Subject: Atomic layer deposition system for wafers and powders

Hello all,

We equip university and battery-materials laboratories. They want one thermal atomic layer deposition system that coats either a 200 mm silicon wafer (0.725 mm thick) or a batch of loose powder, never both at once. We expect to sell 30 a year, and each should cost no more than €60,000 to build.

Wafers run at up to 400 °C. Powder batches are up to 80 mL, at up to 300 °C, and every grain must be coated all round. Users want to see the powder vessel during a run. At least five sources must be connected together, four of them heated to 120 °C. Trimethylaluminium, which ignites in air, and water are the usual pair. Doses go down to 20 ms, and the dosing parts must last a million pulses. Base pressure must be below 0.01 mbar.

With everything shut it must stand in a bay 1,800 mm long and 750 mm deep, and weigh at most 350 kg. Two people must be able to move it over a flat floor and then stand it firm and level. Wafers and powder are loaded standing, between 700 and 1,150 mm above the floor. Whatever is lifted to load a wafer must need less than 30 N and stay open by itself.

The laboratories provide:
- 230 V single phase, 20 A
- nitrogen at 2 bar, on a 1/4 inch face seal
- compressed air at 5 bar, in 6 mm hose
- a 150 mm extraction duct
- a KF25 exhaust line

There is no cooling water.

One emergency stop must cut heat, dosing, pumping and whatever moves the powder. Opening a chamber or the source compartment must stop dosing.

Please send us a concept with your reasons, and tell us plainly what still needs testing.

Regards,
Marta Keller
Product manager, laboratory coating equipment

# The design

**One chamber or two**

A wafer wants a shallow room that clears quickly between doses. Powder wants a vessel that keeps it moving. A shared chamber would have to be as large as the powder's: 200 x 230 x 170 mm, or 7.8 L. The wafer needs only about 0.8 L. A 16 m³/h pump moves 4.4 L/s, so one volume change takes 0.2 s in the small room and 1.8 s in the large one. Over hundreds of cycles that decides it: two chambers.

They never run together, so they share one pump, one gas manifold and one set of controls. The cost aim rules out a second set, and favours an oil-sealed vane pump over a dry one. A stop valve under each chamber separates them.

**Fitting the bay**

One long frame would be awkward to weld, coat and carry. I use two frames of 40 x 40 x 2 mm steel tube, bolted together over 34 mm spacers. The main cabinet is 1,170 mm long and holds wafer chamber, pump, gas and electrics. The side cabinet is 425 mm long and carries the powder reactor. The decks are at 785 mm, which puts the wafer at 786 mm and the drum's axis at 1,008 mm. Eight swivel castors carry the machine, and their levelling feet can lift it 5 mm off the wheels.

**Moving powder with gas passing through it**

A gas-lifted bed depends on grain size and blows fines into the pump. A turning drum takes any powder that tumbles. Its bore is 64 mm and its inside length 67 mm, so π/4 x 64² x 67 gives 215 mL. An 80 mL batch fills well under half. Powder would cling to the wall at √(9.81/0.032) = 17.5 rad/s, or 167 rpm. I run it at up to 60 rpm, with three baffles.

Gas enters along the axis through a heated line inside a fixed 12 mm tube, passes a mesh thimble into the powder, and leaves through a 5 micron screen at the drum's mouth. The feed occupies the axis, so the motor sits beside it and drives through 28:112 gears. Four times the stepper's 0.55 N m is 2.2 N m at standstill, or about 2 N m after losses. Lifting 0.1 kg at 32 mm takes only 0.03 N m; the rest is for the two magnetic-fluid seals.

A heated muffle surrounds the drum with 3 mm of clearance. The drum pushes onto its tube, where a dog drives it and a ball plunger holds it, so it comes out without tools.

**Hot stage near rubber seals**

The wafer lies in a pocket 200.8 mm across, on a 210 mm stage of 316L. At 400 °C, facing walls at 150 °C, the two faces radiate about 0.069 m² x 0.3 x 9,800 W/m² = 200 W. The 900 W heater also covers what gas and supports carry off, and leaves the rest for warming up. The stage stands on three short sleeves, to slow the heat to the walls. How hot the lid's ring gets isn't shown; a heat balance has to settle it before release.

The powder chamber is milled from 6061. It weighs about 11 kg, where stainless would weigh 34 kg and take longer to mill.

**Letting air pressure close the lid and door**

Air presses the lid down with 0.101 MPa x π/4 x 265² = 5.6 kN, so it needs no clamps. The 5 mm ring lies in a 3.8 mm groove and is squeezed 24% before metal meets metal. The lid floats on its arms and the door in its hinges, so both settle on their rings.

The door has a borosilicate window 12 mm thick. Supported on a ring 139 mm wide, it sees about 0.5 x 0.101 x 139²/12² = 7 MPa. At 10 mm it would see 10 MPa, too much for untempered glass over years. The usual limit is about 7 MPa, which leaves no room for stress from the muffle's heat. That has to be worked out, or toughened glass fitted.

**Dosing in milliseconds**

Six sources hang from one drilled 316L bar, heated along its length so that no valve on it runs cold. The 52 mm heater jackets set the 56 mm pitch. Ten diaphragm valves sit directly on the bar, and nothing slides in the gas. Each lifts 0.5 mm. Air gives 0.5 MPa x π/4 x (22² - 2 x 8²) = 140 N against an 80 N spring.

Bought valves would be safer. At 300 a year they are also one of the largest costs, so mine are to replace them once proven. Both sit on the standard 1.125 inch surface mount.

**Twenty amps, and nitrogen that glows**

The four circuits draw 6.0 + 6.8 + 3.5 + 0.9 = 17.2 A. Nitrogen at process pressure can glow from about 250 V. The heaters inside the vacuum therefore run on 115 V, with a peak of 163 V, from an isolating transformer.

**Making thirty a year**

No casting or large press tool pays at this number.
- Frames are sawn tube, welded and coated.
- The skin is 1.5 mm sheet, laser cut and rolled to 30 mm corners and 16 mm top edges. Only the small corner caps are pressed, over a turned punch.
- The lid cover is milled from plate.
- Parts that meet precursor are mostly 316L, turned or milled and then electropolished, with most threads inside the vacuum vented.
- Pump, flow controllers, gauges, rotary seals, stepper, heaters, castors, screen and arm are bought, as are the first machines' diaphragm valves.

**Order of assembly**

Weld and coat the frames, then bolt them together. Fit partition, electrical plate and the bench-built gas panel. Lower in the wafer chamber, then fit decks and lid. Build the reactor on the bench and bolt it down. Join the vacuum line, slide in the pump, and hang the bottles. Screen and skin go on last.

**Check against the brief**

- Bay: met, in 1,800 x 750 mm. 1,600 mm over the end latches and 652 mm to the main switch's knob. The open powder door stands about 170 mm in front. Where does your 150 mm duct enter? It can't turn in the 100 mm behind its collar, so unless it comes straight from behind, the collar has to move.
- Mass: met on estimate, at 280 to 310 kg of 350. To be weighed.
- Moving and levelling: met. Rolling takes about 0.03 x 310 x 9.81 = 91 N between two people, and the feet lift the wheels 5 mm clear.
- Loading height: met, at 786 and 1,008 mm, between 700 and 1,150.
- Lid force: by estimate (9.8 N m - 2 x 90 N x 0.044 m)/0.289 m = 7 N at the handle, as the 70 N gas springs push with about 90 N when compressed. Open, the springs give 4.4 N m against 3.6, a thin margin as they age. To be tested. If they lose 18%, they no longer hold the lid off someone's hands, so a 5 mm spring-loaded pin in the right hinge snaps in behind the arm's heel. It holds the lid open until someone lifts the lid a little and pulls the pin's knob. With no help from the springs it carries 3.6 N m/0.018 m = 200 N, or 10 MPa in shear.
- Wafer size: met, 200 mm in a 200.8 mm pocket.
- 400 °C on the wafer and 300 °C in the powder: to be tested. The sensor sits in the muffle, so the powder will lag behind it.
- Powder batch: 80 mL fits. Coating all round is to be tested.
- View: met. A closed muffle would hide all but the drum's hub and end ring, so the muffle and its shield have a slot toward the window, 44 mm long and 34 mm high. It lets out at most 0.0015 m² x 6,100 W/m² = 9 W of the muffle's 400 W; how evenly the muffle heats has to be tested. The drum shows from up to about 25° above level, so someone standing close has to stoop. The chamber is dark inside, so a rechargeable lamp with a magnetic foot and a bendable neck comes with the machine. It stands on the door's steel face and shines in through the clear panes, and no cable has to cross the hinge.
- Sources: six places, five with heater jackets, met. 120 °C is to be tested.
- 20 ms doses: to be tested with the real air hoses. If these are too slow, the pilots must move next to the valves. Sources of low vapour pressure may need the carrier gas shut while they dose.
- A million pulses: missed until bought valves are fitted, and my main doubt. My own are still to be tested. The diaphragm's two 0.05 mm plies may be overstressed at their inner edge. A crack would let air in to trimethylaluminium, so machines need bought valves until mine pass; their price and their room behind the gas door have to be checked.
- Base pressure: to be tested.
- Supplies: met in steady running, at 17.2 A and without water. Nitrogen, air, extraction and exhaust each have the fitting you asked for. The pump's starting current on a 20 A circuit is to be tested.
- Emergency stop and opening interlocks: met in the circuit, to be proved on the first machine. The stop cuts heaters, pilots, pump and drum motor; the lid, door and gas door switches cut the pilots.
- €60,000: not costed. Quotes, bought valves included, are needed before release. The shared pump and manifold, our own valves once proven and the absence of large tooling serve it.

**Valves that can crack**

The model below doesn't have the bought valves yet. They hold up its release. It doesn't show the lamp either, which is bought and packed loose.

design.py (build123d, millimetres) builds the pieces and their assembly, and ends with product, the parts list, where each made piece names the folder of its shop programs. Its other words: bodies: what moves as one, the first standing still; joins: how the copies of a body hold; joints: a tree, each at 0 in the pose drawn; stops: copies that meet at the end of a range; loops: pins that close a linkage; couples: gears, screws, belts and cables; springs: their two ends; order: each copy with the way it comes from, and how far; show: about six seconds of the product at work; yearly: how many are made in a year; spec: the ratings, loads, sizes and flows of such a product; drives: what moves each axis; tools: tool points with their payload; harnesses: wires and cables with their ends, holds and runs, cut to length. Part 1 of 9:

FILE: design.py
"""Thermal atomic layer deposition system: a 200 mm wafer chamber and a rotary powder reactor on two cabinets."""
import math
from functools import cache, partial
from itertools import combinations

from build123d import *


# ---------------------------------------------------------------- sizes: cabinets
MAIN_L, SIDE_L, DEPTH, CABINET_GAP = 1170, 425, 620, 2
SIDE_X = MAIN_L + CABINET_GAP
END_X, MID_Y = SIDE_X + SIDE_L, DEPTH / 2
SKIRT_Z, DECK_Z = 100, 785
SKIN, DECK_T, SEAM = 1.5, 2, 1
CORNER_R, EDGE_R = 30, 16  # upright corners, top edges
ROLL_Z = DECK_Z - EDGE_R
WRAP, REAR_STRIP = 75, 59  # how far front and rear panels reach round the ends, and the rear one over the top
END_W = DEPTH - 2 * (WRAP + SEAM)
HOSE_HOLE, HOSE_Y, HOSE_Z = 60, 182, 268
VENTS, VENT_PITCH, VENT_W, VENT_Z = 28, 15.4, 6, (149, 198)
VENT_BAND = {13: (166, 172), 14: (166, 175), 15: (167, 180), 16: (167, 185), 17: (168, 189), 18: (171, 191), 19: (175, 198),
             20: (177, 198), 21: (180, 198), 22: (182, 198), 23: (185, 198), 24: (190, 198), 25: (195, 198)}  # column: heights left uncut
LATCH_W, LATCH_H, LATCH_Z, LATCH_OFF, LATCH_TRAVEL = 36, 64, 643, 165, 8
LATCH_CUT = (32.4, 60.4)
PIN_D, PIN_HOLE, PIN_L, PIN_OFF = 8, 9, 20, 110
HOOK_NECK, HOOK_HEAD, HOOK_HEAD_L, HOOK_HOLE, HOOK_PLAY, PANEL_TILT = 6, 12, 5, 13, 0.5, 7
HOOK_DROP, PAWL_W, PAWL_RAMP = (HOOK_HOLE - HOOK_NECK) / 2, 20, (20, 8)  # ramp: length, height
BRACKET_W, BRACKET_X, SIDE_BRACKET_X, DECK_BRACKET_Y, SIDE_DECK_OFF = 30, (260, 530, 940), (140, 240), (85, 535), 80
LINK_OPENING, LINK_Z = (220, 170), 635
GAS_DOOR_W, GAS_DOOR_TOP = 428, 703
REAR_COVER_AT, REAR_COVER, REAR_COVER_LAP = (425, 400), (330, 440), 20
REAR_COVER_HOLES = [(i * (REAR_COVER[0] / 2 - 10), k * (REAR_COVER[1] / 2 - 10)) for i in (-1, 1) for k in (-1, 0, 1)]
FAN_AT, FAN_FRAME, FAN_CUT, FAN_DEPTH, SWITCH_AT, SWITCH_PITCH = (155, 630), 204, 177, 90, (310, 690), 48
GLAND_AT, AIR_AT, DUCT_Z, DUCT_D, DUCT_L = (400, 690), (720, 722), 620, 150, 30
GROMMET_AT, GROMMET_HOLE = (111, 496), 46
CONTROL_X, CONTROL_PLATE, CONTROL_PLATE_T, STOP_Y, BUTTON_Y = 571, (98, 192), 1, 347, (295, 243)
STOP_D, BUTTON_D, STOP_TRAVEL, BUTTON_TRAVEL = 16, 22, 5, 3

# ---------------------------------------------------------------- sizes: frames
TUBE, TUBE_WALL, TUBE_R, INSET, RIVET_NUT_D, RIVET_NUT_L = 40, 2, 4, 16, 7, 9
AXIS = INSET + TUBE / 2  # from the skin to the middle of a tube
BEARER_W, BEARER_T, BEARER_END, BEARER_Z = 84, 8, 5, SKIRT_Z - 2
LOW_Z, TOP_Z = BEARER_Z + BEARER_T + TUBE / 2, DECK_Z - DECK_T - TUBE / 2
POST_Z, POST_L, CROSS_L = LOW_Z + TUBE / 2, TOP_Z - LOW_Z - TUBE, DEPTH - 2 * (INSET + TUBE)
UNDER_Z, FLOOR_Z = TOP_Z - TUBE / 2, POST_Z + DECK_T
BAY_X, PLATE_POST_X, GAS_POST_Y, PUMP_RAIL_X = 620, 460, 447, (140, 490)
GAS_RAIL_L, GAS_RAIL_Z = MAIN_L - AXIS - BAY_X - TUBE, (500, 635)
KEEPER_Z, KEEPER_H, KEEPER_T, GAS_DOOR_X = 685, 20, 6, (BAY_X + MAIN_L - AXIS) / 2
TIE_Y, TIE_Z, ACCESS_D, SPACER_D = (130, 490), (LOW_Z, 759), 20, 14
PARTITION_X, PARTITION_SCREW_Z, LINING = BAY_X - TUBE / 2, (220, 445, 700), SKIN + SEAM

# ---------------------------------------------------------------- sizes: castors
CASTOR_X, CASTOR_Y, CASTOR_TURN = (55, 1083, 1231, 1482), (47, 522), (0, 180, 0, 0)
CASTOR_PLATE, CASTOR_PLATE_T, CASTOR_BOLTS = 90, 5, 64
WHEEL_D, WHEEL_W, TRAIL, FOOT_OFF, FOOT_LIFT = 65, 42, 30, 28, 11
FOOT_PITCH, FOOT_STUD_L, FOOT_TRAVEL = 1.75, 34, 16

# ---------------------------------------------------------------- sizes: screen and arm
ARM_X, ARM_Y, ARM_BASE_Y, ARM_TURN = 199, 530, 511, -34
ARM_BOLT_PITCH, ARM_RAIL_X, ARM_PAD_X, ARM_PAD_Y, ARM_PAD_T = 56, 280, 138, 440, 8
SHOULDER_Z, ELBOW_Z, WRIST_Z, LOWER_REACH = 854, 1087, 1099, 181
LINK_L, LINK_START, HEAD_OFF, PIVOT_Z = 246, 13, 15, (1110, 1141)
TILT_OFF, TILT_Z, VESA_OFF, VESA, PAN_STOP, TILT_STOP = 26, 1085, 15, 100, 9, 6.5
SWING, FOLD, LIFT, PAN, TILT = (-60, 120), (-120, 60), (-20, 20), (-20, 70), (-15, 15)
SCREEN, SCREEN_GLASS, SCREEN_Z, SCREEN_T = (415, 347), (394, 296), 1109, 35

# ---------------------------------------------------------------- sizes: wafer chamber and lid
WAFER_X, WAFER_Y, RIM_Z = 863, 282, 795
COVER, COVER_Z, COVER_R, COVER_EDGE = (316, 345, 45), 787, 25, 12
HANDLE_PITCH, HANDLE_H, HANDLE_D, LID_HANDLE_Y = 90, 48, 16, -84
HINGE_COVER, HINGE_COVER_Y = (260, 57, 44), 488.5
CHAMBER_D, CHAMBER_H, CAVITY_D, CAVITY_H, WELL_D, WELL_H = 290, 44, 250, 10, 216, 32
LID_RING, LID_CORD, GROOVE_H, LID_T, LID_GAP = 260, 5, 3.8, 15, 1
INLET_OFF, OUTLET_OFF, CHAMBER_FEET = 116, -122, 180
STAGE_D, STAGE_T, STAGE_GAP, STAGE_PCD, STAGE_HEATER_D, ELEMENT_D = 210, 14, 9, 90, 150, 6.5
WAFER_D, WAFER_T, POCKET_D, POCKET_H = 200, 0.725, 200.8, 0.5  # wafer pocket 200
NOTCH_W, NOTCH_H, NOTCH_REACH = 16, 3, 10  # for tweezers: under the wafer
DOVETAIL_MOUTH, DOVETAIL_ANGLE, GROOVE_VENT_W, OUTLET_SLOT, OUTLET_H = 4.6, 60, 9, (12, 44, 5), 28
HEATER_PLATE_D, HEATER_PLATE_T, HEATER_PLATE_PCD, TAIL_D, TAIL_SLOT_W = 184, 2, 172, 3.2, 14
PROBE_D, PROBE_L, PROBE_Y, PROBE_SCREW_Y, HEATER_GROOVE_W = 3, 10, 4.5, 24, ELEMENT_D + 0.1
WALL_SENSOR_AT, WALL_EARTH_AT, WALL_CUT_OUT_AT = (-65, -40), (-65, 35), (65, -38)
LID_EARTH_AT, LID_CLIP_AT, LID_CABLE_Y, LID_CABLE_HOLE, LID_SWITCH_Y, LID_LEAD_D = (-28, 100), (9.5, 126), 443, 14, 407, 5
HINGE_PIN_D, BUSH_D, CLEVIS_W, PIN_PRESS, BUSH_PRESS = 8, 12, 14.5, 0.02, 0.03
CHAMBER_RAIL_OFF, CHAMBER_PLATE_T = 175, 6
HINGE_Y, HINGE_Z, LID_OPEN = 487, 816, 70
LID_ARM_OFF, LID_ARM_W, COVER_SCREW_Y, COVER_WALL, COVER_PAD = 109, 14, (-147, 140), 2.5, 6.5
SHOULDER_L, SHOULDER_HOLE, SHOULDER_PLAY, LOCK_WASHER_T = 12, 6.2, 0.1, 1.8
BRACKET_SCREW_Y, CHEEK_OFF = (-7, 17), 12  # from the hinge axis
LID_CATCH_AT, LID_CATCH_D, LID_CATCH_L, LID_CATCH_PIN, LID_CATCH_TRAVEL = (9, -18), 10, 9.5, 5, 5  # y and z from the hinge axis; thread, its length
STRUT_OFF, STRUT_Y, STRUT_Z, STRUT_L, STRUT_STROKE = 94, 443, (672, 802), 185, 60
CHAMBER_Z, STAGE_Z = RIM_Z - CHAMBER_H, RIM_Z - WELL_H + STAGE_GAP
PAD_Z, LID_ARM_Z, CHAMBER_PLATE_Z = COVER_Z + COVER[2] - COVER_PAD, RIM_Z + LID_T + LID_GAP, UNDER_Z - CHAMBER_PLATE_T

# ---------------------------------------------------------------- sizes: powder reactor, from the middle of the door's seal plane
BOX_X, BOX_Y, BOX_Z = SIDE_X + SIDE_L / 2, 214, 972
BOX_W, BOX_H, COLLAR_Y, HOOD_Y, HOOD_R = 380, 368, 50, 202, 25
DOOR_Y, DOOR_R, DOOR_HANDLE_X = (-55, -8), 18, 160
WINDOW, WINDOW_R = (125, 200), 30
SHELF_X, SHELF_Y, SHELF_Z, SHELF_T = (-64, 112), (39, 162), -10, 16
PLINTH_W, PLINTH_T, PLINTH_Y, PLINTH_RAIL_OFF, PLINTH_BOLT_Y = 350, 8, (8, 198), 127, (50, 140)
SERVICE_X, SERVICE_Y = (-102, 105), (27, 135)  # opening in plinth and deck
ROOM_X, ROOM, ROOM_L, ROOM_R, ROOM_WALL, ROOM_BACK = 28, (200, 230), 170, 16, 20, 15
ROOM_OUT = (ROOM[0] + 2 * ROOM_WALL, ROOM[1] + 2 * ROOM_WALL)
NOSE, COLLAR_T, LUG_W, LUG_T, LUG_H = 1, 6, 156, 12, 18
LUG_HOLES = [(ROOM_X + x, k * (ROOM_OUT[1] + LUG_H) / 2) for x in (-60, 60) for k in (-1, 1)]
LEG_AT = [(ROOM_X + x, y) for x in (-108, 108) for y in (17, 165)]
HOOD_HOLES = [(ROOM_X + x, z) for x in (-110, 110) for z in (-100, 100)]
SHELF_POSTS = [(24, 52), (-54, 148), (88, 140)]
PORT_D, PORT_T, PORT_PCD, LEAD_PORT_X = 62, 10, 50, 48
DOOR_PLATE, DOOR_PLATE_T, DOOR_OPEN = (256, 300), 16, 100
DOOR_POSTS = [(x, z) for x in (-40, 140) for z in (-142, 142)]
MAGNETS = [(110, z) for z in (-142, 142)]
DOOR_AXIS, LEAF_H, LEAF_Z, LEAF_SCREW_X, BLOCK_SCREW_X, STOP_PIN_OFF = (-180, -14), 14, (-148, 134), (87, 99), (21, 37), 11
BLOCK_Z = (LEAF_Z[0], LEAF_Z[1] + 2 * LEAF_H + 0.2)  # tops of the blocks, under the lower leaf and over the upper
DOOR_PIN_D, DOOR_PIN_PLAY, DOOR_FLOAT, DOOR_SWITCH_AT, DOG_L, DOG_GAP = 6, 0.05, 1, (167, -150), 40, 0.5
DOOR_CORD, DOOR_GROOVE, WINDOW_GROOVE, PORT_GROOVE, ROOM_CHAMFER = 3.5, (4.5, 2.6), (4.4, 1.9), (28, 36, 2.3), 2
ROOM_CUT_OUT_AT, ROOM_EARTH_AT, SHELF_NOTCH = (0, 118), (42, 118), (16, 40)
ROOM_TAP_L, POST_TAP_L, LEG_TAP_L, POST_STUD_L, POST_VENT_D, SHELF_POST_D, MAGNET_D = 12, 10, 15, 8, 1.5, 10, 12
GLASS_LAP, GLASS_T, GLASS_GAP, PAD_T, PANE_T, PANE_LAP = 15, 12, 0.4, 1, 3, 8
WINDOW_FRAME, WINDOW_FRAME_T, GLASS_SEAT_H = (186, 260), 33, GLASS_GAP + GLASS_T + 0.9 * PAD_T
FRAME_HOLES = [(x, z) for x in (-86, 86) for z in (-80, 0, 80)] + [(0, -123), (0, 123)]
BASE_Z = DECK_Z - BOX_Z

# ---------------------------------------------------------------- sizes: drum and drive, along the axis from the chamber's left face
DRUM_Y, DRUM_Z = 106, 36
DRUM_D, DRUM_BORE, HUB_D, DRUM_AT = 70, 64, 32, (30, 46, 118)  # hub, back wall, mouth
BAFFLES, BAFFLE, FILTER_T = 3, (8, 1.5, 64), 2
DRUM_PITCH, DRUM_THREAD_L, RING_THREAD_L, RELIEF_W, SPANNER_HOLE, SPANNER_PCD = 1.5, 9, 7, 3, (3, 2), 66
THIMBLE_D, THIMBLE_FLATS, THIMBLE_END, DOG_SLOT, CATCH_AT, CATCH_GROOVE, PLUNGER = 16, 19, 90, (6, 6), 40.5, (18.5, 2), (5, 12, 3)  # plunger: thread, length, ball
OUTER_TUBE_D, TUBE_NOSE, TUBE_HEAD_D, TUBE_COLLAR, FLAT_DEPTH = 20, (19.9, 18), 28, (32, 4), 0.5
INNER_TUBE_D, INNER_TUBE_BORE, INNER_TUBE_TIP, NOZZLE_L, NOZZLE_SPIGOT = 12, 10, 84, 8, 3
OUTER_TUBE_BORE, DRUM_BACK_T, TUBE_BUSH, INNER_SEAL = INNER_TUBE_D + 1, 5, (16, 5), (22, 17)
MUFFLE_W, MUFFLE_R, MUFFLE_BORE, MUFFLE_AT, MUFFLE_HEATER_OFF, MUFFLE_SCREW_OFF = 92, 42, 76, (48, 108), 36, 26
INSULATOR_D, INSULATOR_T, SHIELD_T, SHIELD_SCREW_Y, SHIELD_SCREW_Z, SHELF_RECESS = 12, 3, 1, -21, (12, 42), (64, 96, 5)
MUFFLE_HEATER_D, MUFFLE_SENSOR_AT = 10, (-22, -39)
MUFFLE_SLOT = ((-10, 24), (8, 52))  # toward the window: height, length
SEAL_FLANGE, SEAL_FLANGE_T, SEAL_PCD, SEAL_L, SLEEVE_L = 72, 8, 61, 42, 50
MODULE, WHEEL_TEETH, PINION_TEETH, GEAR_W, GEAR_HUB_L, GEAR_AT, BACKLASH = 1, 112, 28, 8, 8, -68, 0.08
CENTRES = MODULE * (WHEEL_TEETH + PINION_TEETH) / 2
MOTOR_W, MOTOR_L, MOTOR_PITCH, MOTOR_PILOT, MOTOR_SHAFT, MOTOR_FLAT = 56.4, 41, 47.14, 38.1, 6.35, 2.675  # NEMA 23
MOTOR_AT, MOTOR_PLATE_T = -46, 4
MOTOR_PILLARS = [(x, y) for x in (-37, 37) for y in (-58, -97)]
FEED_AT, FEED_T, FEED_DROP, FEED_PILLARS, PILLAR_TUBE = -80, 6, 12, [(-20, 68), (20, 68)], (12, 6)
FEED_LINE_AT, FEED_HEATER_AT, FEED_HEATER_D, FEED_HEATER_END = -89, (-73, 70), 9.4, (18, -30, -87)

# ---------------------------------------------------------------- sizes: vacuum
KF = {16: (30, 17.2, 20, 16), 25: (40, 26.2, 28, 24)}  # ISO 2861: outside, recess, tube, bore
KF_GAP, KF_RECESS_H, KF_STUB, KF_LEG, KF_SLOPE, SOCKET, COLLAR_LUG = 3.9, 2.5, 30, 50, math.tan(math.radians(15)), 4, 8
LEAD_PCD, LEAD_PIN_D, SENSOR_PIN_D, LEAD_PIN_IN, LEAD_PIN_OUT, LEAD_SOCKET_L = 15, 2.4, 1.3, 16, 34, 17
PIPE_D, PIPE_BORE, PIPE_R, COPE_D = 28, 24, 56, 28.04
NECK_Z, GAUGE_Z, GAUGE_OUT, FORE_GAUGE_X = 650, 700, 39, 330
FORE_Y, FORE_Z = WAFER_Y + 2 * KF_LEG + KF_GAP, NECK_Z - KF_GAP - KF_LEG
SHORT_HOSE, LONG_HOSE = 250, 500
TEE_X = WAFER_X + OUTLET_OFF
ELBOW_X, FORE_END_X = TEE_X + 2 * (KF_LEG + KF_GAP) + LONG_HOSE, TEE_X - KF_LEG - 2 * KF_GAP - SHORT_HOSE
PUMP_X, PUMP, PUMP_FEET, MOUNT_H, TRAY = 315, (520, 175, 280), (260, 186), 20, (530, 236, 15)
PUMP_Z = FLOOR_Z + SKIN + MOUNT_H
INLET_X, EXHAUST_X, PUMP_TOP = PUMP_X - 187, PUMP_X - 112, PUMP_Z + PUMP[2]
MIST_UP, MIST_OUT, OUTLET_X, STAY_X, STAY_T, HOSE_R = 75, 55, 60, 91, 4, 80
MIST_Z = PUMP_TOP + KF_GAP + MIST_UP
TRAP_D, TRAP_BORE, TRAP_L, TRAP_PLATE_T, TRAP_LID_T, TRAP_RIM_D, TRAP_PCD, TRAP_GROOVE = 76, 72, 135, 8, 12, 110, 98, (78, 86, 2.3)
CARTRIDGE_D, CARTRIDGE_BORE, CARTRIDGE_CAP, CARTRIDGE_AT, CARTRIDGE_STUD_L, TRAP_SPIGOT_H = 54, 30, 10, 6, 5, 12
TRAP_Z = PUMP_TOP + KF_GAP + KF_STUB - SOCKET + TRAP_PLATE_T  # its floor

# ---------------------------------------------------------------- sizes: stop valves, along the axis from the inlet's face
ANGLE_D, ANGLE_BORE, ANGLE_SEAT, ANGLE_L, ANGLE_PCD, ANGLE_PORT_L, STOP_VALVE_STROKE = 56, 40, 37, 92, 48, 28, 12
DISC_D, DISC_T, DISC_GROOVE, ROD_D, ROD_END, ROD_RING_AT = 34, 6, (25, 31.8, 1.9), 10, 114, 87
GUIDE_AT, GUIDE_T, GUIDE_END, GUIDE_BUSH, GUIDE_VENT_R, VENT_D = 83, 6, 104, (12, 20), 8.5, 2
BARREL_D, BARREL_BORE, BARREL_FLANGE_T, BARREL_END, BARREL_FLOOR, AIR_PORT_AT, AIR_PORT_L, AIR_FITTING_L = 39, 32, 16, 167, 4, 108, 7, 14
RAM_AT, RAM_T, RAM_SPRING, SPRING_PLAY = 112, 8, (2.5, 26, 6, 68), 1  # spring: wire, outside, coils, free length
ROD_BELLOWS, SLIDING_PLAY, RING_SQUEEZE = (32, 20, 0.13, 24, 38), 0.06, 0.2  # bellows: outside, inside, ply, folds, free length
BARREL_AT, BELLOWS_AT = ANGLE_L + GUIDE_T, ANGLE_SEAT + DISC_T

# ---------------------------------------------------------------- sizes: gas
LINE_D, LINE_BORE, LINE_R, LINE_SOCKET, SEAT_BORE = 6.35, 4.55, 15, 6.4, 4.5
FACE_THREAD, FACE_PITCH, GAS_BORE, GASKET_T, GLAND_L = 14.29, 1.411, 4.6, 0.7, 28  # face seal 1/4
STUB_L, STUB_D, STUB_SOCKET, STUB_FLATS, STUB_HEX_L, FACE_THREAD_L = 30, 9.5, 3, 16, 6, 8.5
STUB_OUT, GLAND_OUT = STUB_L - STUB_SOCKET, GASKET_T + GLAND_L
GAS_PANEL_X, GAS_PANEL_Z, GAS_PANEL_T, GAS_PANEL_SCREW_X = (646, 1103), (415, 650), 3, (654, 1095)
GAS_FACE = GAS_POST_Y + TUBE / 2 + GAS_PANEL_T
MFC_X, MFC_Z, MFC_L, MFC_AXIS, MFC_HOLES = 825, (595, 545), 124, 12.7, [(-34.5, -9), (34.5, 9)]  # MFC foot
GAS_Y = GAS_FACE + MFC_AXIS
MANIFOLD_X, MANIFOLD_Z, MANIFOLD_H, MANIFOLD_T, MANIFOLD_GAP, MANIFOLD_SCREW_X = (650, 1098), 440, 36, 32, 4, (762, 986)
SEAT_Y, GALLERY_DEPTH, MANIFOLD_HEATER_AT = GAS_FACE + MANIFOLD_GAP + MANIFOLD_T, 14, (-15, -9)
MANIFOLD_CUT_OUT_X, MANIFOLD_SENSOR_X, MANIFOLD_EARTH_X, PLUG_SEAT, HEATER_SCREW_OFF = 818, 874, 930, (6, 4), 20
SUPPLY_X, BOTTLE_X, SELECT_X = (670, 702), [734 + 56 * k for k in range(6)], (1046, 1078)
STATIONS = [*SUPPLY_X, *BOTTLE_X, *SELECT_X]
SEAT_W, SEAT_PITCH, SEAT_HOLE, SEAT_PORT, SEAT_SEAL = 28.5, 21.8, 4.4, 7.75, (7.4, 0.6)  # surface mount 1.125
VALVE_BASE, VALVE_H, VALVE_STROKE, MANIFOLD_HEATER_L = 8, 78, 0.5, 445
HEATER_Y, HEATER_Z = SEAT_Y + MANIFOLD_HEATER_AT[0], MANIFOLD_Z + MANIFOLD_HEATER_AT[1]
BOTTLE_D, BOTTLE_BORE, BOTTLE_H, BOTTLE_FLOOR, BOTTLE_CAP_H, SPIGOT_H = 38, 32, 70, 4, 14, 2
HEADER_W, NITROGEN_Z, NITROGEN_OUT, BULKHEAD_FLATS = 20, 722, 24, 19
HEADER_X = MFC_X + MFC_L / 2 + GLAND_OUT - STUB_SOCKET + HEADER_W / 2
WAFER_LINE_Z, POWDER_LINE_Z, UNION_X, RISER_X, JOG_Z, FEED_UNION_X = 670, 680, 1245, 1330, 812, 1265
JACKET_D, JACKET_T, JACKET_TOP, CUFF_D, CUFF_BORE, DRIP_TRAY = 52, 7, GAS_PANEL_Z[0] - 1, 25, 22.2, (340, 90, 25)
HAND_VALVE_L, HAND_VALVE_AXIS = 57, 11.2
HAND_VALVE_Z = MANIFOLD_Z - MANIFOLD_H / 2 + STUB_SOCKET - GLAND_OUT - HAND_VALVE_L / 2
BOTTLE_TOP = HAND_VALVE_Z - HAND_VALVE_L / 2 - GLAND_OUT + STUB_SOCKET
PILOT_AT, PILOT_PITCH, REGULATOR_AT, REGULATOR_PITCH = (290, 450), 170, (300, 300), 28

# ---------------------------------------------------------------- sizes: diaphragm valves, along the axis from the manifold
VALVE_W, VALVE_NECK_D, VALVE_NECK_H, VALVE_ROOM_D, VALVE_SEAT, VALVE_SEAT_AT, SEAT_PRESS = 29, 23, 24, 16.4, (8, 3), 6, 0.1
POPPET_FLATS, POPPET_HEAD, POPPET_STUD_L, POPPET_LAND, DIAPHRAGM_D, DIAPHRAGM_T = 8, 2.25, 7.5, (5.8, 0.6), 18.6, 0.05
SEAT_UNDERCUT, SEAT_BARB_H, DIAPHRAGM_HOLE, DIAPHRAGM_BEADS = (8.8, 1), 0.95, 4.1, (6.4, 15.8, 0.3, 2)  # beads: inner and outer diameter, rise, number
PLIES, POPPET_PILOT, PILOT_SEAT = 2, (4, 0.8), (4.2, 1)
FINE_PITCH, FINE_CORE, FINE_RELIEF = 1, 1.1, (1.5, 2)  # how much narrower the core and the relief are; the relief's width
BONNET_THREAD, BONNET_THREAD_AT, BONNET_FLATS, BONNET_VENT_AT = 20, 16, 21, 28
ACTUATOR_D, ACTUATOR_BORE, ACTUATOR_AT, ACTUATOR_FLOOR, ACTUATOR_TOP = 27, 22, 32, 35, 56
STEM_D, STEM_TOP, STEM_RINGS_AT, PISTON_AT, PISTON_T = 8, 64.5, (32, 62), 38, 6
CAP_THREAD, CAP_THREAD_AT, CAP_SHOULDER, CAP_TOP, CAP_BOSS_D, CAP_FLATS = 24, 49, 64, 75, 16, 13
VALVE_SPRING, VALVE_SPRING_TOP, COLLET_L = (2, 16, 3.5, 20.5), 59, 12  # spring: wire, outside, coils, free length
POPPET_AT, PISTON_TOP = VALVE_SEAT_AT + VALVE_SEAT[1] + POPPET_HEAD, PISTON_AT + PISTON_T
DIAPHRAGM_AT = POPPET_AT + VALVE_STROKE / 2
STEM_AT, BONNET_AT = POPPET_AT + PLIES * DIAPHRAGM_T, DIAPHRAGM_AT + PLIES * DIAPHRAGM_T

# ---------------------------------------------------------------- sizes: electrics
PLATE_X, PLATE_Z, PLATE_T, PLATE_SCREW_Z, KEY_NOTCH = (24, 546), (152, 735), 5, (160, 725), (60, 23)
PLATE_FACE, WIREWAY, SLOT_W, SLOT_PITCH = INSET + TUBE + PLATE_T, (30, 60), 12, 20
RAIL_X, RAIL_L, SHORT_RAIL_L, RAIL_H, RAIL_Z, WIREWAY_Z, UPRIGHT_X = 30, 480, 230, 7.5, (610, 440, 270), (695, 525, 355, 185), 527
MAINS_LANE, HEATER_LANE, CONTROL_LANE = 11, 28, 47  # how far each loom lies from the plate
CABLE_HOLE, SCREEN_PORT = 30, (163, ARM_BASE_Y)
CROSSINGS = {"instruments": (PLATE_FACE + CONTROL_LANE, WIREWAY_Z[0]), "chambers": (PLATE_FACE + HEATER_LANE, 645), "pilots": (PLATE_FACE + CONTROL_LANE, 450),
             "jackets": (PLATE_FACE + HEATER_LANE, WIREWAY_Z[3]), "controllers": (515, 700), "extraction": (PLATE_FACE + CONTROL_LANE, 290)}  # y and z of the partition's grommets
PANEL_CROSSING, TAPE_D, MOUNT_W, MOUNT_T = (985, 565), 12, 20, 5
PCB, PCB_T, PCB_X, PCB_POST, PLUG_PITCH = (240, 72), 1.6, 158, 40, 3.81
PCB_HOLES = [(x, y) for x in (-92, 0, 92) for y in (-19, 19)]
CUT_OUT_PITCH, SENSOR_L, SENSOR_OUT, SWITCH_HOLE, SWITCH_L, SWITCH_GAP, TAG_T = 24, 7, 10, 8.5, 50, 1, 0.8
GUARD_SWITCH_D, GUARD_MAGNET, GUARD_GAP = 12, (16, 5), 2
DRAUGHT_AT, DRAUGHT_SWITCH, DRAUGHT_PITCH, DRAUGHT_PORT, FOOT_T = (715, PLATE_FACE + CONTROL_LANE), (60, 36), 74, 6, 3
TRANSFORMER_AT, TRANSFORMER, TRANSFORMER_PITCH, TRANSFORMER_LEAD_Z = (420, 552), (220, 92, 220), 244, 235

# ---------------------------------------------------------------- features
PX, NX, PY, NY, PZ, NZ = (1, 0, 0), (-1, 0, 0), (0, 1, 0), (0, -1, 0), (0, 0, 1), (0, 0, -1)
ADD, CUT, BOTH = Mode.ADD, Mode.SUBTRACT, (-1, 1)
CLEAR = {3: 3.4, 4: 4.5, 5: 5.5, 6: 6.6, 8: 9}
TAP_DRILL, PITCH = {3: 2.5, 4: 3.3, 5: 4.2, 6: 5, 8: 6.8}, {3: 0.5, 4: 0.7, 5: 0.8, 6: 1, 8: 1.25}


def at(point, z_way=PZ, x_way=None):
    """The place whose origin is point and whose z and x axes point these ways."""
    return Location(Plane(point, x_dir=x_way or (PY if abs(tuple(z_way)[0]) > 0.9 else PX), z_dir=z_way))


def on(point, way, distance):
    return tuple(p + w * distance for p, w in zip(point, way))


def back(way):
    return tuple(-w for w in way)


def square(pitch_x, pitch_y=None):
    return [(i * pitch_x / 2, k * (pitch_y or pitch_x) / 2) for i in BOTH for k in BOTH]


def polar(radius, angle):
    return radius * math.cos(math.radians(angle)), radius * math.sin(math.radians(angle))


def circle(pcd, count, start=0):
    return [polar(pcd / 2, start + 360 * k / count) for k in range(count)]


def oblong(width, height, radius=0, u=0, v=0):
    return [(u + i * width / 2, v + k * height / 2, radius) for i, k in ((-1, -1), (1, -1), (1, 1), (-1, 1))]


def span(us, vs, radius=0):
    return oblong(abs(us[1] - us[0]), abs(vs[1] - vs[0]), radius, sum(us) / 2, sum(vs) / 2)


def block(xs, ys, zs, mode=ADD):
    with Locations((min(xs), min(ys), min(zs))):
        Box(abs(xs[1] - xs[0]), abs(ys[1] - ys[0]), abs(zs[1] - zs[0]), align=Align.MIN, mode=mode)


def boss(d, points, way, length, mode=ADD):
    with Locations(*[at(p, way) for p in points]):
        Cylinder(d / 2, length, align=(Align.CENTER, Align.CENTER, Align.MIN), mode=mode)


def drill(d, points, way, depth):
    boss(d, points, way, depth, CUT)


def tap(d, points, way, depth):
    """Blind threads, their core holes two pitches deeper."""
    drill(d, points, way, depth)
    drill(TAP_DRILL[d], points, way, depth + 2 * PITCH[d])


def countersink(thread, points, way, depth):
    """Holes for ISO 10642 screws."""
    drill(CLEAR[thread], points, way, depth)
    with Locations(*[at(p, way) for p in points]):
        Cone(1.12 * thread, thread / 2, 0.62 * thread, align=(Align.CENTER, Align.CENTER, Align.MIN), mode=CUT)


def disc(d, z0, z1, mode=ADD):
    boss(d, [(0, 0, z0)], PZ, z1 - z0, mode)


def profile(plane, *outlines):
    """A sketch of closed outlines; a corner (u, v, radius) is rounded."""
    with BuildSketch(plane) as sketch:
        for corners in outlines:
            turn = sum(a[0] * b[1] - b[0] * a[1] for a, b in zip(corners, [*corners[1:], corners[0]]))
            Polygon(*[c[:2] for c in (corners if turn > 0 else corners[::-1])], align=None)
        round_corners = [c for corners in outlines for c in corners if len(c) > 2 and c[2]]
        for radius in sorted({c[2] for c in round_corners}):
            fillet([v for v in sketch.vertices() if any(c[2] == radius and math.hypot(v.X - c[0], v.Y - c[1]) < 1e-4 for c in round_corners)], radius)
    return sketch.sketch


def prism(axis, ends, *outlines, mode=ADD):
    """Outlines extruded along X (drawn in y, z), Y (x, z) or Z (x, y) from one end to the other."""
    start = min(ends)
    plane, way = {"X": (Plane.YZ.offset(start), PX), "Y": (Plane.XZ.offset(-start), PY), "Z": (Plane.XY.offset(start), PZ)}[axis]
    extrude(profile(plane, *outlines), max(ends) - start, dir=way, mode=mode)


def turned(corners, mode=ADD):
    """An outline of (radius, z) revolved about Z."""
    revolve(profile(Plane.XZ, corners), Axis.Z, mode=mode)


def ring_seat(d, cord):
    """Root and width of the groove for an O-ring that seals in a bore of d."""
    return round(d - 2 * (1 - RING_SQUEEZE) * cord, 1), round(1.35 * cord, 1)


def groove(d, root, width, middle):
    turned(oblong(d - root, width, 0, d / 2, middle), CUT)


def spanner_flats(across, z0, z1):
    prism("Z", (z0, z1), *[oblong(across, 2 * across, 0, s * across) for s in BOTH], mode=CUT)


def sector(place, radius, angles, height, mode=ADD):
    """A slice of a cylinder about the place's z axis, from one angle to the other."""
    plane = Plane(place * Rot(0, 0, angles[0]) * Rot(90, 0, 0))
    revolve(profile(plane, span((0, radius), (0, height))), Axis(plane.origin, plane.y_dir), angles[1] - angles[0], mode=mode)


def angle_section(leg_u, leg_v, t):
    """Sheet bent square at an inside radius of t, its heel on the origin."""
    return [(0, 0, 2 * t), (leg_u, 0), (leg_u, t), (t, t, t), (t, leg_v), (0, leg_v)]


def channel_section(width, height, t):
    w = width / 2
    return [(-w, height), (-w, 0, 2 * t), (w, 0, 2 * t), (w, height), (w - t, height), (w - t, t, t), (t - w, t, t), (t - w, height)]


def tray(length, width, height, t):
    """Sheet with four edges folded up."""
    prism("X", (2 * t - length / 2, length / 2 - 2 * t), channel_section(width, height, t))
    prism("Y", (2 * t - width / 2, width / 2 - 2 * t), channel_section(length, height, t))
    for s in BOTH:
        block((t + 0.3 - length / 2, length / 2 - t - 0.3), (s * width / 2, s * (width / 2 - t)), (2 * t, height))
        block((s * length / 2, s * (length / 2 - t)), (t - width / 2, width / 2 - t), (2 * t, height))


SOCKETS = {"D-sub 9": (17, 8.5, 6.2), "D-sub 15": (25.3, 8.5, 6.2), "RJ45": (12, 7, 13.5), "USB-C": (8.4, 2.6, 6.7)}  # IEC 60807-3, 60603-7 and 62680-1-3


def socket(kind, mouth, out, row=None):
    with Locations(at(mouth, out, row)):
        Box(*SOCKETS[kind], align=(Align.CENTER, Align.CENTER, Align.MAX), mode=CUT)


def bent_tube(points, d, bore, radius):
    with BuildLine() as path:
        FilletPolyline(*points, radius=radius)
    with BuildSketch(Plane(points[0], z_dir=Vector(points[1]) - Vector(points[0]))) as section:
        Circle(d / 2)
        if bore:
            Circle(bore / 2, mode=CUT)
    sweep(section.sketch, path.wire())


# ---------------------------------------------------------------- parts list
PIECES, SHAPES, PLACES = {}, {}, {}
STEEL, SHEET, STAINLESS, ALLOY = "mild steel S235", "steel DC01", "stainless steel 316L", "aluminium 6061-T6"
WHITE, DARK, BLACK, BRIGHT = "#f1f1ef paint", "#3a3a3c paint", "black plastic", "stainless"


def made(name, make, material, finish, places, **more):
    PIECES[name] = {"folder": name.lower().replace(" ", "_"), "material": material, "finish": finish, **more}
    SHAPES[name], PLACES[name] = make, places


def bought(name, make, what, places, material=None, finish=None, grams=None, **more):
    PIECES[name] = {"bought": what, **{k: v for k, v in dict(material=material, finish=finish, grams=grams).items() if v}, **more}
    SHAPES[name], PLACES[name] = make, places


def thread(d, pitch, start, way, length, male=False):
    return {"male": male, "d": d, "pitch": pitch, "from": list(start), "to": list(on(start, way, length))}


def screws(name, standard, d, length, places, material="stainless steel 304", finish=BRIGHT):
    bought(name, partial(make_screw, standard, d, length), f"{standard} M{d}x{length}", places, material, finish)


def vented_screws(name, standard, d, length, places):
    bought(name, partial(make_vented_screw, standard, d, length), f"vented screw for vacuum, M{d} x {length}, head to ISO {standard[3:]}, A4", places, "stainless steel 316", BRIGHT,
           round(0.0065 * d * d * (length + d / 2), 1), threads=[thread(d, PITCH[d], (0, 0, -length), PZ, length - 0.62 * d * (standard == "ISO10642"), True)])


def nuts(name, d, places):
    bought(name, partial(make_nut, d), f"ISO4032 M{d}", places)


def lock_nuts(name, d, places):
    bought(name, partial(make_lock_nut, d), f"ISO7040 M{d}", places)


def o_rings(name, bore, cord, material, places):
    bought(name, partial(make_o_ring, bore, cord), f"ORING {bore}x{cord}", places, material, "black rubber")


def every(*names):
    return [f"{name}-{k + 1}" for name in names for k in range(len(PLACES[name]))]


def copies(name):
    shape = SHAPES[name]()
    return [place * shape for place in PLACES[name]]


# ---------------------------------------------------------------- standard parts
HEXAGON = {4: (7, 3.2), 5: (8, 4.7), 6: (10, 5.2), 8: (13, 6.8)}  # across flats, nut height


def hexagon(flats, z0, z1, mode=ADD):
    prism("Z", (z0, z1), circle(flats / math.cos(math.pi / 6), 6), mode=mode)


@cache
def make_screw(standard, d, length):
    r, key = d / 2, {3: 2.5, 4: 3, 5: 4, 6: 5, 8: 6}[d]
    shank = [(0, -length), (r - 0.1 * d, -length), (r, 0.1 * d - length)]
    with BuildPart() as screw:
        if standard == "ISO4762":
            head = {3: 5.5, 4: 7, 5: 8.5, 6: 10, 8: 13}[d] / 2
            turned([*shank, (r, 0), (head, 0), (head, 0.9 * d), (head - 0.1 * d, d), (0, d)])
            hexagon(key, 0.45 * d, d, CUT)
        elif standard == "ISO7380":
            head = {3: 5.7, 4: 7.6, 5: 9.5, 6: 10.5}[d] / 2
            turned([*shank, (r, 0), (head, 0), (head, 0.08 * d), (0.75 * head, 0.42 * d, 0.7 * d), (0.42 * head, 0.55 * d), (0, 0.55 * d)])
            hexagon(0.62 * d, 0.2 * d, d, CUT)
        elif standard == "ISO10642":
            turned([*shank, (r, -0.62 * d), (1.12 * d, 0), (0, 0)])
            hexagon(0.62 * d, -0.44 * d, 0, CUT)
        elif standard == "ISO4017":
            turned([*shank, (r, 0), (0, 0)])
            hexagon(HEXAGON[d][0], 0, round(0.665 * d, 1))
        else:
            turned([*shank, (r, 0), (0, 0)])
            hexagon(r, -r, 0, CUT)
    return screw.part


def make_vented_screw(standard, d, length):
    with BuildPart() as screw:
        add(make_screw(standard, d, length))
        disc(1, -length, d, CUT)
    return screw.part


def make_nut(d, flats=None, height=None):
    flats, height = (flats, height) if flats else HEXAGON[d]
    with BuildPart() as nut:
        hexagon(flats, 0, height)
        disc(d, 0, height, CUT)
    return nut.part


def make_lock_nut(d):
    flats, height = HEXAGON[d]
    with BuildPart() as nut:
        add(make_nut(d))
        turned([(d / 2, height), (0.47 * flats, height), (0.4 * flats, height + 0.3 * d), (d / 2, height + 0.3 * d)])
    return nut.part


def make_sleeve(d, bore, length):
    with BuildPart() as sleeve:
        disc(d, 0, length)
        if bore:
            disc(bore, 0, length, CUT)
    return sleeve.part


def make_dowel(d, length):
    with BuildPart() as pin:
        disc(d, 0, length)
        chamfer(pin.edges().filter_by(GeomType.CIRCLE), 0.4)
    return pin.part


def make_o_ring(bore, cord):
    with BuildPart() as ring:
        Torus((bore + cord) / 2, cord / 2)
    return ring.part


def make_laid_ring(width, height, radius, cord):
    """An O-ring as it lies in an oblong groove, round the Y axis."""
    with BuildPart() as ring:
        with BuildLine() as path:
            FilletPolyline(*[(u, 0, v) for u, v, _ in oblong(width, height)], radius=radius, close=True)
        with BuildSketch(Plane(path.wire() @ 0, z_dir=path.wire() % 0)):
            Circle(cord / 2)
        sweep(path=path.wire())
    return ring.part


def make_handle():
    top = HANDLE_H - HANDLE_D / 2
    feet = [(s * HANDLE_PITCH / 2, 0, 0) for s in BOTH]
    with BuildPart() as handle:
        bent_tube([feet[0], on(feet[0], PZ, top), on(feet[1], PZ, top), feet[1]], HANDLE_D, 0, 12)
        drill(6, feet, PZ, 14)
    return handle.part


def handle(name, place):
    bought(name, make_handle, "phenolic bow handle 90 centres, 16 bar, M6 bushes", [place], "bakelite", BLACK, 50,
           threads=[thread(6, 1, (s * HANDLE_PITCH / 2, 0, 0), PZ, 14) for s in BOTH])


def make_thermocouple():
    with BuildPart() as sensor:
        turned([(0, -SENSOR_L), (1.6, -SENSOR_L), (2, 0.4 - SENSOR_L), (2, SENSOR_OUT), (0, SENSOR_OUT)])
        hexagon(6, 0, 5)
    return sensor.part


def thermocouple(name, place, kind="thermocouple"):
    bought(name, make_thermocouple, f"screw-in {kind} type K, M4 x 7, glass-braided leads, 600 C", [place], "stainless steel 316", BRIGHT, 3, threads=[thread(4, 0.7, (0, 0, 0), NZ, SENSOR_L, True)])


def cut_out_holes(x=0, y=0, z=0):
    return [(x + s * CUT_OUT_PITCH / 2, y, z) for s in BOTH]


def make_cut_out():
    with BuildPart() as switch:
        prism("Z", (0, 0.6), oblong(32, 8, 3.5))
        turned([(0, 0), (8.1, 0), (8.1, 4.5), (7.5, 4.5), (7.5, 13, 1), (0, 13)])
        prism("Z", (13, 22), *[oblong(6.3, TAG_T, 0, 0, s * 5) for s in BOTH])  # tabs 6.3, IEC 61210
        drill(CLEAR[3], cut_out_holes(), PZ, 1)
    return switch.part


def cut_out(name, celsius, place):
    bought(name, make_cut_out, f"thermal cut-out {celsius} C, ceramic snap disc with upright tabs, manual reset, 250 V 10 A", [place], "steatite", "white ceramic", 8)
    screws(f"{name} screw", "ISO7380", 3, 6, [place * Pos(*p) for p in cut_out_holes(z=0.6)])


def make_proximity_switch():
    with BuildPart() as switch:
        turned([(0, 0), (3.4, 0), (3.4, -4), (4, -4), (4, -35), (3.5, -35), (3.5, -SWITCH_L), (0, -SWITCH_L)])
    return switch.part


def interlock(name, face, way, to_wall, wall):
    """An inductive switch that looks this way, nutted to a wall so far behind its face."""
    bought(name, make_proximity_switch, "inductive sensor M8, non-flush, 2.5 mm on all metals, PNP 24 V, plug M8", [at(face, way)], "stainless steel 303", BRIGHT, 12, threads=[thread(8, 1, (0, 0, -4), NZ, 31, True)])
    bought(f"{name} nut", partial(make_nut, 8, 13, 4), "ISO4035 M8x1", [at(on(face, way, -to_wall), way), at(on(face, way, -to_wall - wall), back(way))])


def make_rubber_grommet(hole, bore, wall):
    r, flange = hole / 2, hole / 2 + 2.5
    with BuildPart() as grommet:
        turned([(bore / 2, 1.6, 1), (flange, 1.6, 1), (flange, 0), (r, 0), (r, -wall), (r + 1, -wall), (r, -wall - 2.5), (bore / 2, -wall - 2.5, 1)])
    return grommet.part


def grommets(name, hole, bore, wall, material, places):
    bought(name, partial(make_rubber_grommet, hole, bore, wall), f"quick-fit grommet with tapered lip, hole {hole}, bore {bore}, panel {wall}", places, material, "black rubber", round(hole / 10, 1), flexible=True)


def clip_eye(d):
    """The middle of a P-clip's eye, from its screw."""
    return -d / 2 - 7, 0, d / 2 + 1.2


def make_p_clip(d):
    x, _, z = clip_eye(d)
    with BuildPart() as clip:
        prism("Z", (0, 1), [(x, -5), (5, -5, 4), (5, 5, 4), (x, 5)])
        boss(2 * z, [(x, -5, z)], PY, 10)
        drill(d, [(x, -5, z)], PY, 10)
        disc(CLEAR[4], 0, 1, CUT)
    return clip.part


def p_clips(name, d, places):
    bought(name, partial(make_p_clip, d), f"P-clip {d} mm, band 10 wide, silicone-lined stainless steel, M4", places, "stainless steel 304", BRIGHT, 3)
    screws(f"{name} screw", "ISO7380", 4, 6, [place * Pos(0, 0, 1) for place in places])


def earth_screw(name, place):
    screws(name, "ISO7380", 4, 6, [place * Pos(0, 0, TAG_T)])


# ================================================================ frames
MEMBERS = {}  # copy: the box that it fills


def frame_tube(length, holes=()):
    """Square tube along X. A hole is (x, the face that it is in, d, through both walls, height off the axis)."""
    with BuildPart() as tube:
        prism("X", (0, length), oblong(TUBE, TUBE, TUBE_R))
        prism("X", (0, length), oblong(TUBE - 2 * TUBE_WALL, TUBE - 2 * TUBE_WALL, TUBE_R - TUBE_WALL), mode=CUT)
        for x, face, d, through, up in holes:
            drill(d, [on((x, 0, up), face, TUBE / 2)], back(face), TUBE if through else 2 * TUBE_WALL)
    return tube.part


def hole(x, face, d=RIVET_NUT_D, through=False, up=0):
    return x, face, d, through, up


def members(name, make, length, starts, way):
    """Tubes from their starts along way; a start with a fourth item is turned end for end."""
    up = NX if way == PZ else PZ
    made(name, make, STEEL, DARK, [at(on(s[:3], way, length), up, back(way)) if len(s) > 3 else at(s, up, way) for s in starts])
    for copy, start in zip(every(name), starts):
        MEMBERS[copy] = [(p, p + length) if w else (p - TUBE / 2, p + TUBE / 2) for p, w in zip(start, way)]


CROSS_Y = INSET + TUBE
DECK_TAPS = [hole(y - CROSS_Y, NY) for y in DECK_BRACKET_Y]


def bolt_holes(ys, face, d, up=0):
    """Bolts bear on the inside of one wall and are reached through the other."""
    return [hole(y - CROSS_Y, wall, size, up=up) for y in ys for wall, size in ((face, CLEAR[d]), (back(face), ACCESS_D))]


def make_long_rail():
    return frame_tube(MAIN_L - 2 * INSET, [hole(x - INSET, NZ) for x in BRACKET_X])


def make_door_sill():
    return frame_tube(MAIN_L - 2 * INSET, [hole(x - INSET, NZ) for x in BRACKET_X[:2]] + [hole(GAS_DOOR_X + s * PIN_OFF - INSET, PY, HOOK_HOLE) for s in BOTH])


def make_short_rail():
    return frame_tube(SIDE_L - 2 * INSET, [hole(x - INSET, NZ) for x in SIDE_BRACKET_X] + [hole(SIDE_L / 2 + s * SIDE_DECK_OFF - INSET, PY, through=True) for s in BOTH])


def make_cross_rail():
    return frame_tube(CROSS_L, [hole(TUBE, PY, 4)])  # weld vent


def make_top_end_rail():
    return frame_tube(CROSS_L, DECK_TAPS)


def make_top_link_rail():
    return frame_tube(CROSS_L, DECK_TAPS + [hole(y - CROSS_Y, NZ) for y in DECK_BRACKET_Y] + bolt_holes(TIE_Y, PY, 8, TIE_Z[1] - TOP_Z))


def make_low_end_rail():
    return frame_tube(CROSS_L, [hole(CROSS_L / 2 + s * PIN_OFF, PY, HOOK_HOLE) for s in BOTH])


def make_low_link_rail():
    return frame_tube(CROSS_L, bolt_holes(TIE_Y, PY, 8))


def make_plinth_rail():
    return frame_tube(CROSS_L, bolt_holes([BOX_Y + y for y in PLINTH_BOLT_Y], PZ, 8) + [hole(y - CROSS_Y, PY, ACCESS_D, True, TIE_Z[1] - TOP_Z) for y in TIE_Y])


def make_gas_rail():
    return frame_tube(GAS_RAIL_L, [hole(x - BAY_X - TUBE / 2, PY) for x in GAS_PANEL_SCREW_X])


def make_post():
    return frame_tube(POST_L, [hole(TUBE, PY, 4)])  # weld vent


def make_plate_post():
    return frame_tube(POST_L, [hole(z - POST_Z, PY) for z in PLATE_SCREW_Z])


def make_bay_post():
    return frame_tube(POST_L, [hole(z - POST_Z, PZ) for z in PARTITION_SCREW_Z])


REAR = DEPTH - AXIS
members("Long rail", make_long_rail, MAIN_L - 2 * INSET, [(INSET, AXIS, LOW_Z), (INSET, AXIS, TOP_Z), (INSET, REAR, TOP_Z)], PX)
members("Door sill", make_door_sill, MAIN_L - 2 * INSET, [(INSET, REAR, LOW_Z)], PX)
members("Short rail", make_short_rail, SIDE_L - 2 * INSET, [(SIDE_X + INSET, y, z) for z in (LOW_Z, TOP_Z) for y in (AXIS, REAR)], PX)
members("Cross rail", make_cross_rail, CROSS_L, [(x, CROSS_Y, LOW_Z) for x in (*PUMP_RAIL_X, BAY_X)] +
        [(x, CROSS_Y, TOP_Z) for x in (BAY_X, WAFER_X - CHAMBER_RAIL_OFF, WAFER_X + CHAMBER_RAIL_OFF, ARM_RAIL_X)], PY)
members("Top end rail", make_top_end_rail, CROSS_L, [(AXIS, CROSS_Y, TOP_Z), (END_X - AXIS, CROSS_Y, TOP_Z, "turned")], PY)

members("Low end rail", make_low_end_rail, CROSS_L, [(AXIS, CROSS_Y, LOW_Z), (END_X - AXIS, CROSS_Y, LOW_Z, "turned")], PY)
members("Top link rail", make_top_link_rail, CROSS_L, [(MAIN_L - AXIS, CROSS_Y, TOP_Z, "turned"), (SIDE_X + AXIS, CROSS_Y, TOP_Z)], PY)
members("Low link rail", make_low_link_rail, CROSS_L, [(MAIN_L - AXIS, CROSS_Y, LOW_Z, "turned"), (SIDE_X + AXIS, CROSS_Y, LOW_Z)], PY)
members("Plinth rail", make_plinth_rail, CROSS_L, [(BOX_X + s * PLINTH_RAIL_OFF, CROSS_Y, TOP_Z) for s in BOTH], PY)
members("Gas rail", make_gas_rail, GAS_RAIL_L, [(BAY_X + TUBE / 2, GAS_POST_Y, z) for z in GAS_RAIL_Z], PX)
members("Post", make_post, POST_L, [(AXIS, REAR, POST_Z), *[(MAIN_L - AXIS, y, POST_Z) for y in (AXIS, GAS_POST_Y, REAR)],
                                    *[(x, y, POST_Z) for x in (SIDE_X + AXIS, END_X - AXIS) for y in (AXIS, REAR)]], PZ)
members("Plate post", make_plate_post, POST_L, [(x, AXIS, POST_Z) for x in (AXIS, PLATE_POST_X)], PZ)
members("Bay post", make_bay_post, POST_L, [(BAY_X, y, POST_Z) for y in (AXIS, GAS_POST_Y, REAR)], PZ)


def make_castor_bearer():
    with BuildPart() as bearer:
        prism("Z", (0, BEARER_T), span((-BEARER_W / 2, BEARER_W / 2), (BEARER_END, DEPTH - BEARER_END), 12))
        drill(6, [(u, y + v, 0) for y in CASTOR_Y for u, v in square(CASTOR_BOLTS)], PZ, BEARER_T)
    return bearer.part


PUMP_MOUNTS = [(PUMP_X + u, FORE_Y + v) for u, v in square(*PUMP_FEET)]
STAY_HOLES = [(STAY_X + 19, HOSE_Y + s * 15) for s in BOTH]
TRANSFORMER_HOLES = [(TRANSFORMER_AT[0] + s * TRANSFORMER_PITCH / 2, TRANSFORMER_AT[1]) for s in BOTH]
DRAUGHT_HOLES = [(DRAUGHT_AT[0], DRAUGHT_AT[1] + s * DRAUGHT_PITCH / 2) for s in BOTH]


def floor_sheet(length, posts):
    """It reaches to the skin, so that the extraction draws its air through the gas door's slots and past the bottles."""
    prism("Z", (0, DECK_T), span((LINING, length - LINING), (LINING, DEPTH - LINING), CORNER_R - LINING))
    corners = [(x, y) for x in (AXIS, length - AXIS) for y in (AXIS, REAR)]
    prism("Z", (0, DECK_T), *[oblong(TUBE + 6, TUBE + 6, 2, x, y) for x, y in corners + posts], mode=CUT)


def make_main_floor():
    with BuildPart() as floor:
        floor_sheet(MAIN_L, [(PLATE_POST_X, AXIS), (MAIN_L - AXIS, GAS_POST_Y), *[(BAY_X, y) for y in (AXIS, GAS_POST_Y, REAR)]])
        for d, spots in ((CLEAR[8], PUMP_MOUNTS), (CLEAR[5], STAY_HOLES), (CLEAR[6], [*TRANSFORMER_HOLES, DRAUGHT_AT]), (CLEAR[4], DRAUGHT_HOLES)):
            drill(d, [(*p, 0) for p in spots], PZ, DECK_T)
    return floor.part


def make_side_floor():
    with BuildPart() as floor:
        floor_sheet(SIDE_L, [])
    return floor.part


ARM_BOLTS = [(ARM_X + u, ARM_BASE_Y + v) for u, v in square(ARM_BOLT_PITCH)]


def make_arm_pad():
    """Welded into the corner of two rails, flush with their tops: the deck is only clamped on it."""
    with BuildPart() as pad:
        prism("Z", (-ARM_PAD_T, 0), span((ARM_PAD_X, ARM_RAIL_X - TUBE / 2), (ARM_PAD_Y, DEPTH - CROSS_Y), 10))
        drill(CLEAR[6], [(*p, 0) for p in ARM_BOLTS], NZ, ARM_PAD_T)
        drill(CABLE_HOLE, [(*SCREEN_PORT, 0)], NZ, ARM_PAD_T)
    return pad.part


def keeper_bar(length):
    with BuildPart() as bar:
        block((-length / 2, length / 2), (0, KEEPER_T), (-KEEPER_H / 2, KEEPER_H / 2))
        drill(PIN_HOLE, [(s * PIN_OFF, 0, 0) for s in BOTH], PY, KEEPER_T)
    return bar.part


def make_end_keeper():
    with BuildPart() as bar:
        add(keeper_bar(CROSS_L))
        boss(KEEPER_H + 8, [(0, 0, 0)], PY, KEEPER_T)
        drill(GUARD_SWITCH_D + 0.5, [(0, 0, 0)], PY, KEEPER_T)
    return bar.part


def make_panel_switch():
    r = GUARD_SWITCH_D / 2
    with BuildPart() as switch:
        turned([(0, 0), (r - 0.6, 0), (r, -1), (r, -38), (3.5, -38), (3.5, -SWITCH_L), (0, -SWITCH_L)])
    return switch.part


def make_door_keeper():
    with BuildPart() as bar:
        add(keeper_bar(GAS_RAIL_L - 4))
        drill(SWITCH_HOLE, [(0, 0, 0)], PY, KEEPER_T)
    return bar.part


def make_keeper_spacer():
    return make_sleeve(SPACER_D, 0, INSET - SKIN)


# A wall's place: x along it, y inward, origin on the floor under the middle of its outer face.
LEFT_WALL, RIGHT_WALL, GAS_WALL = at((0, MID_Y, 0), PZ, NY), at((END_X, MID_Y, 0), PZ, PY), at((GAS_DOOR_X, DEPTH, 0), PZ, NX)
LATCHED = [LEFT_WALL, RIGHT_WALL, GAS_WALL]
TIES = [(y, z) for y in TIE_Y for z in TIE_Z]
TIE_L = 2 * INSET + CABINET_GAP


def make_tie_spacer():
    return make_sleeve(SPACER_D, CLEAR[8], TIE_L)


made("Castor bearer", make_castor_bearer, STEEL, DARK, [Pos(x, 0, BEARER_Z) for x in CASTOR_X])
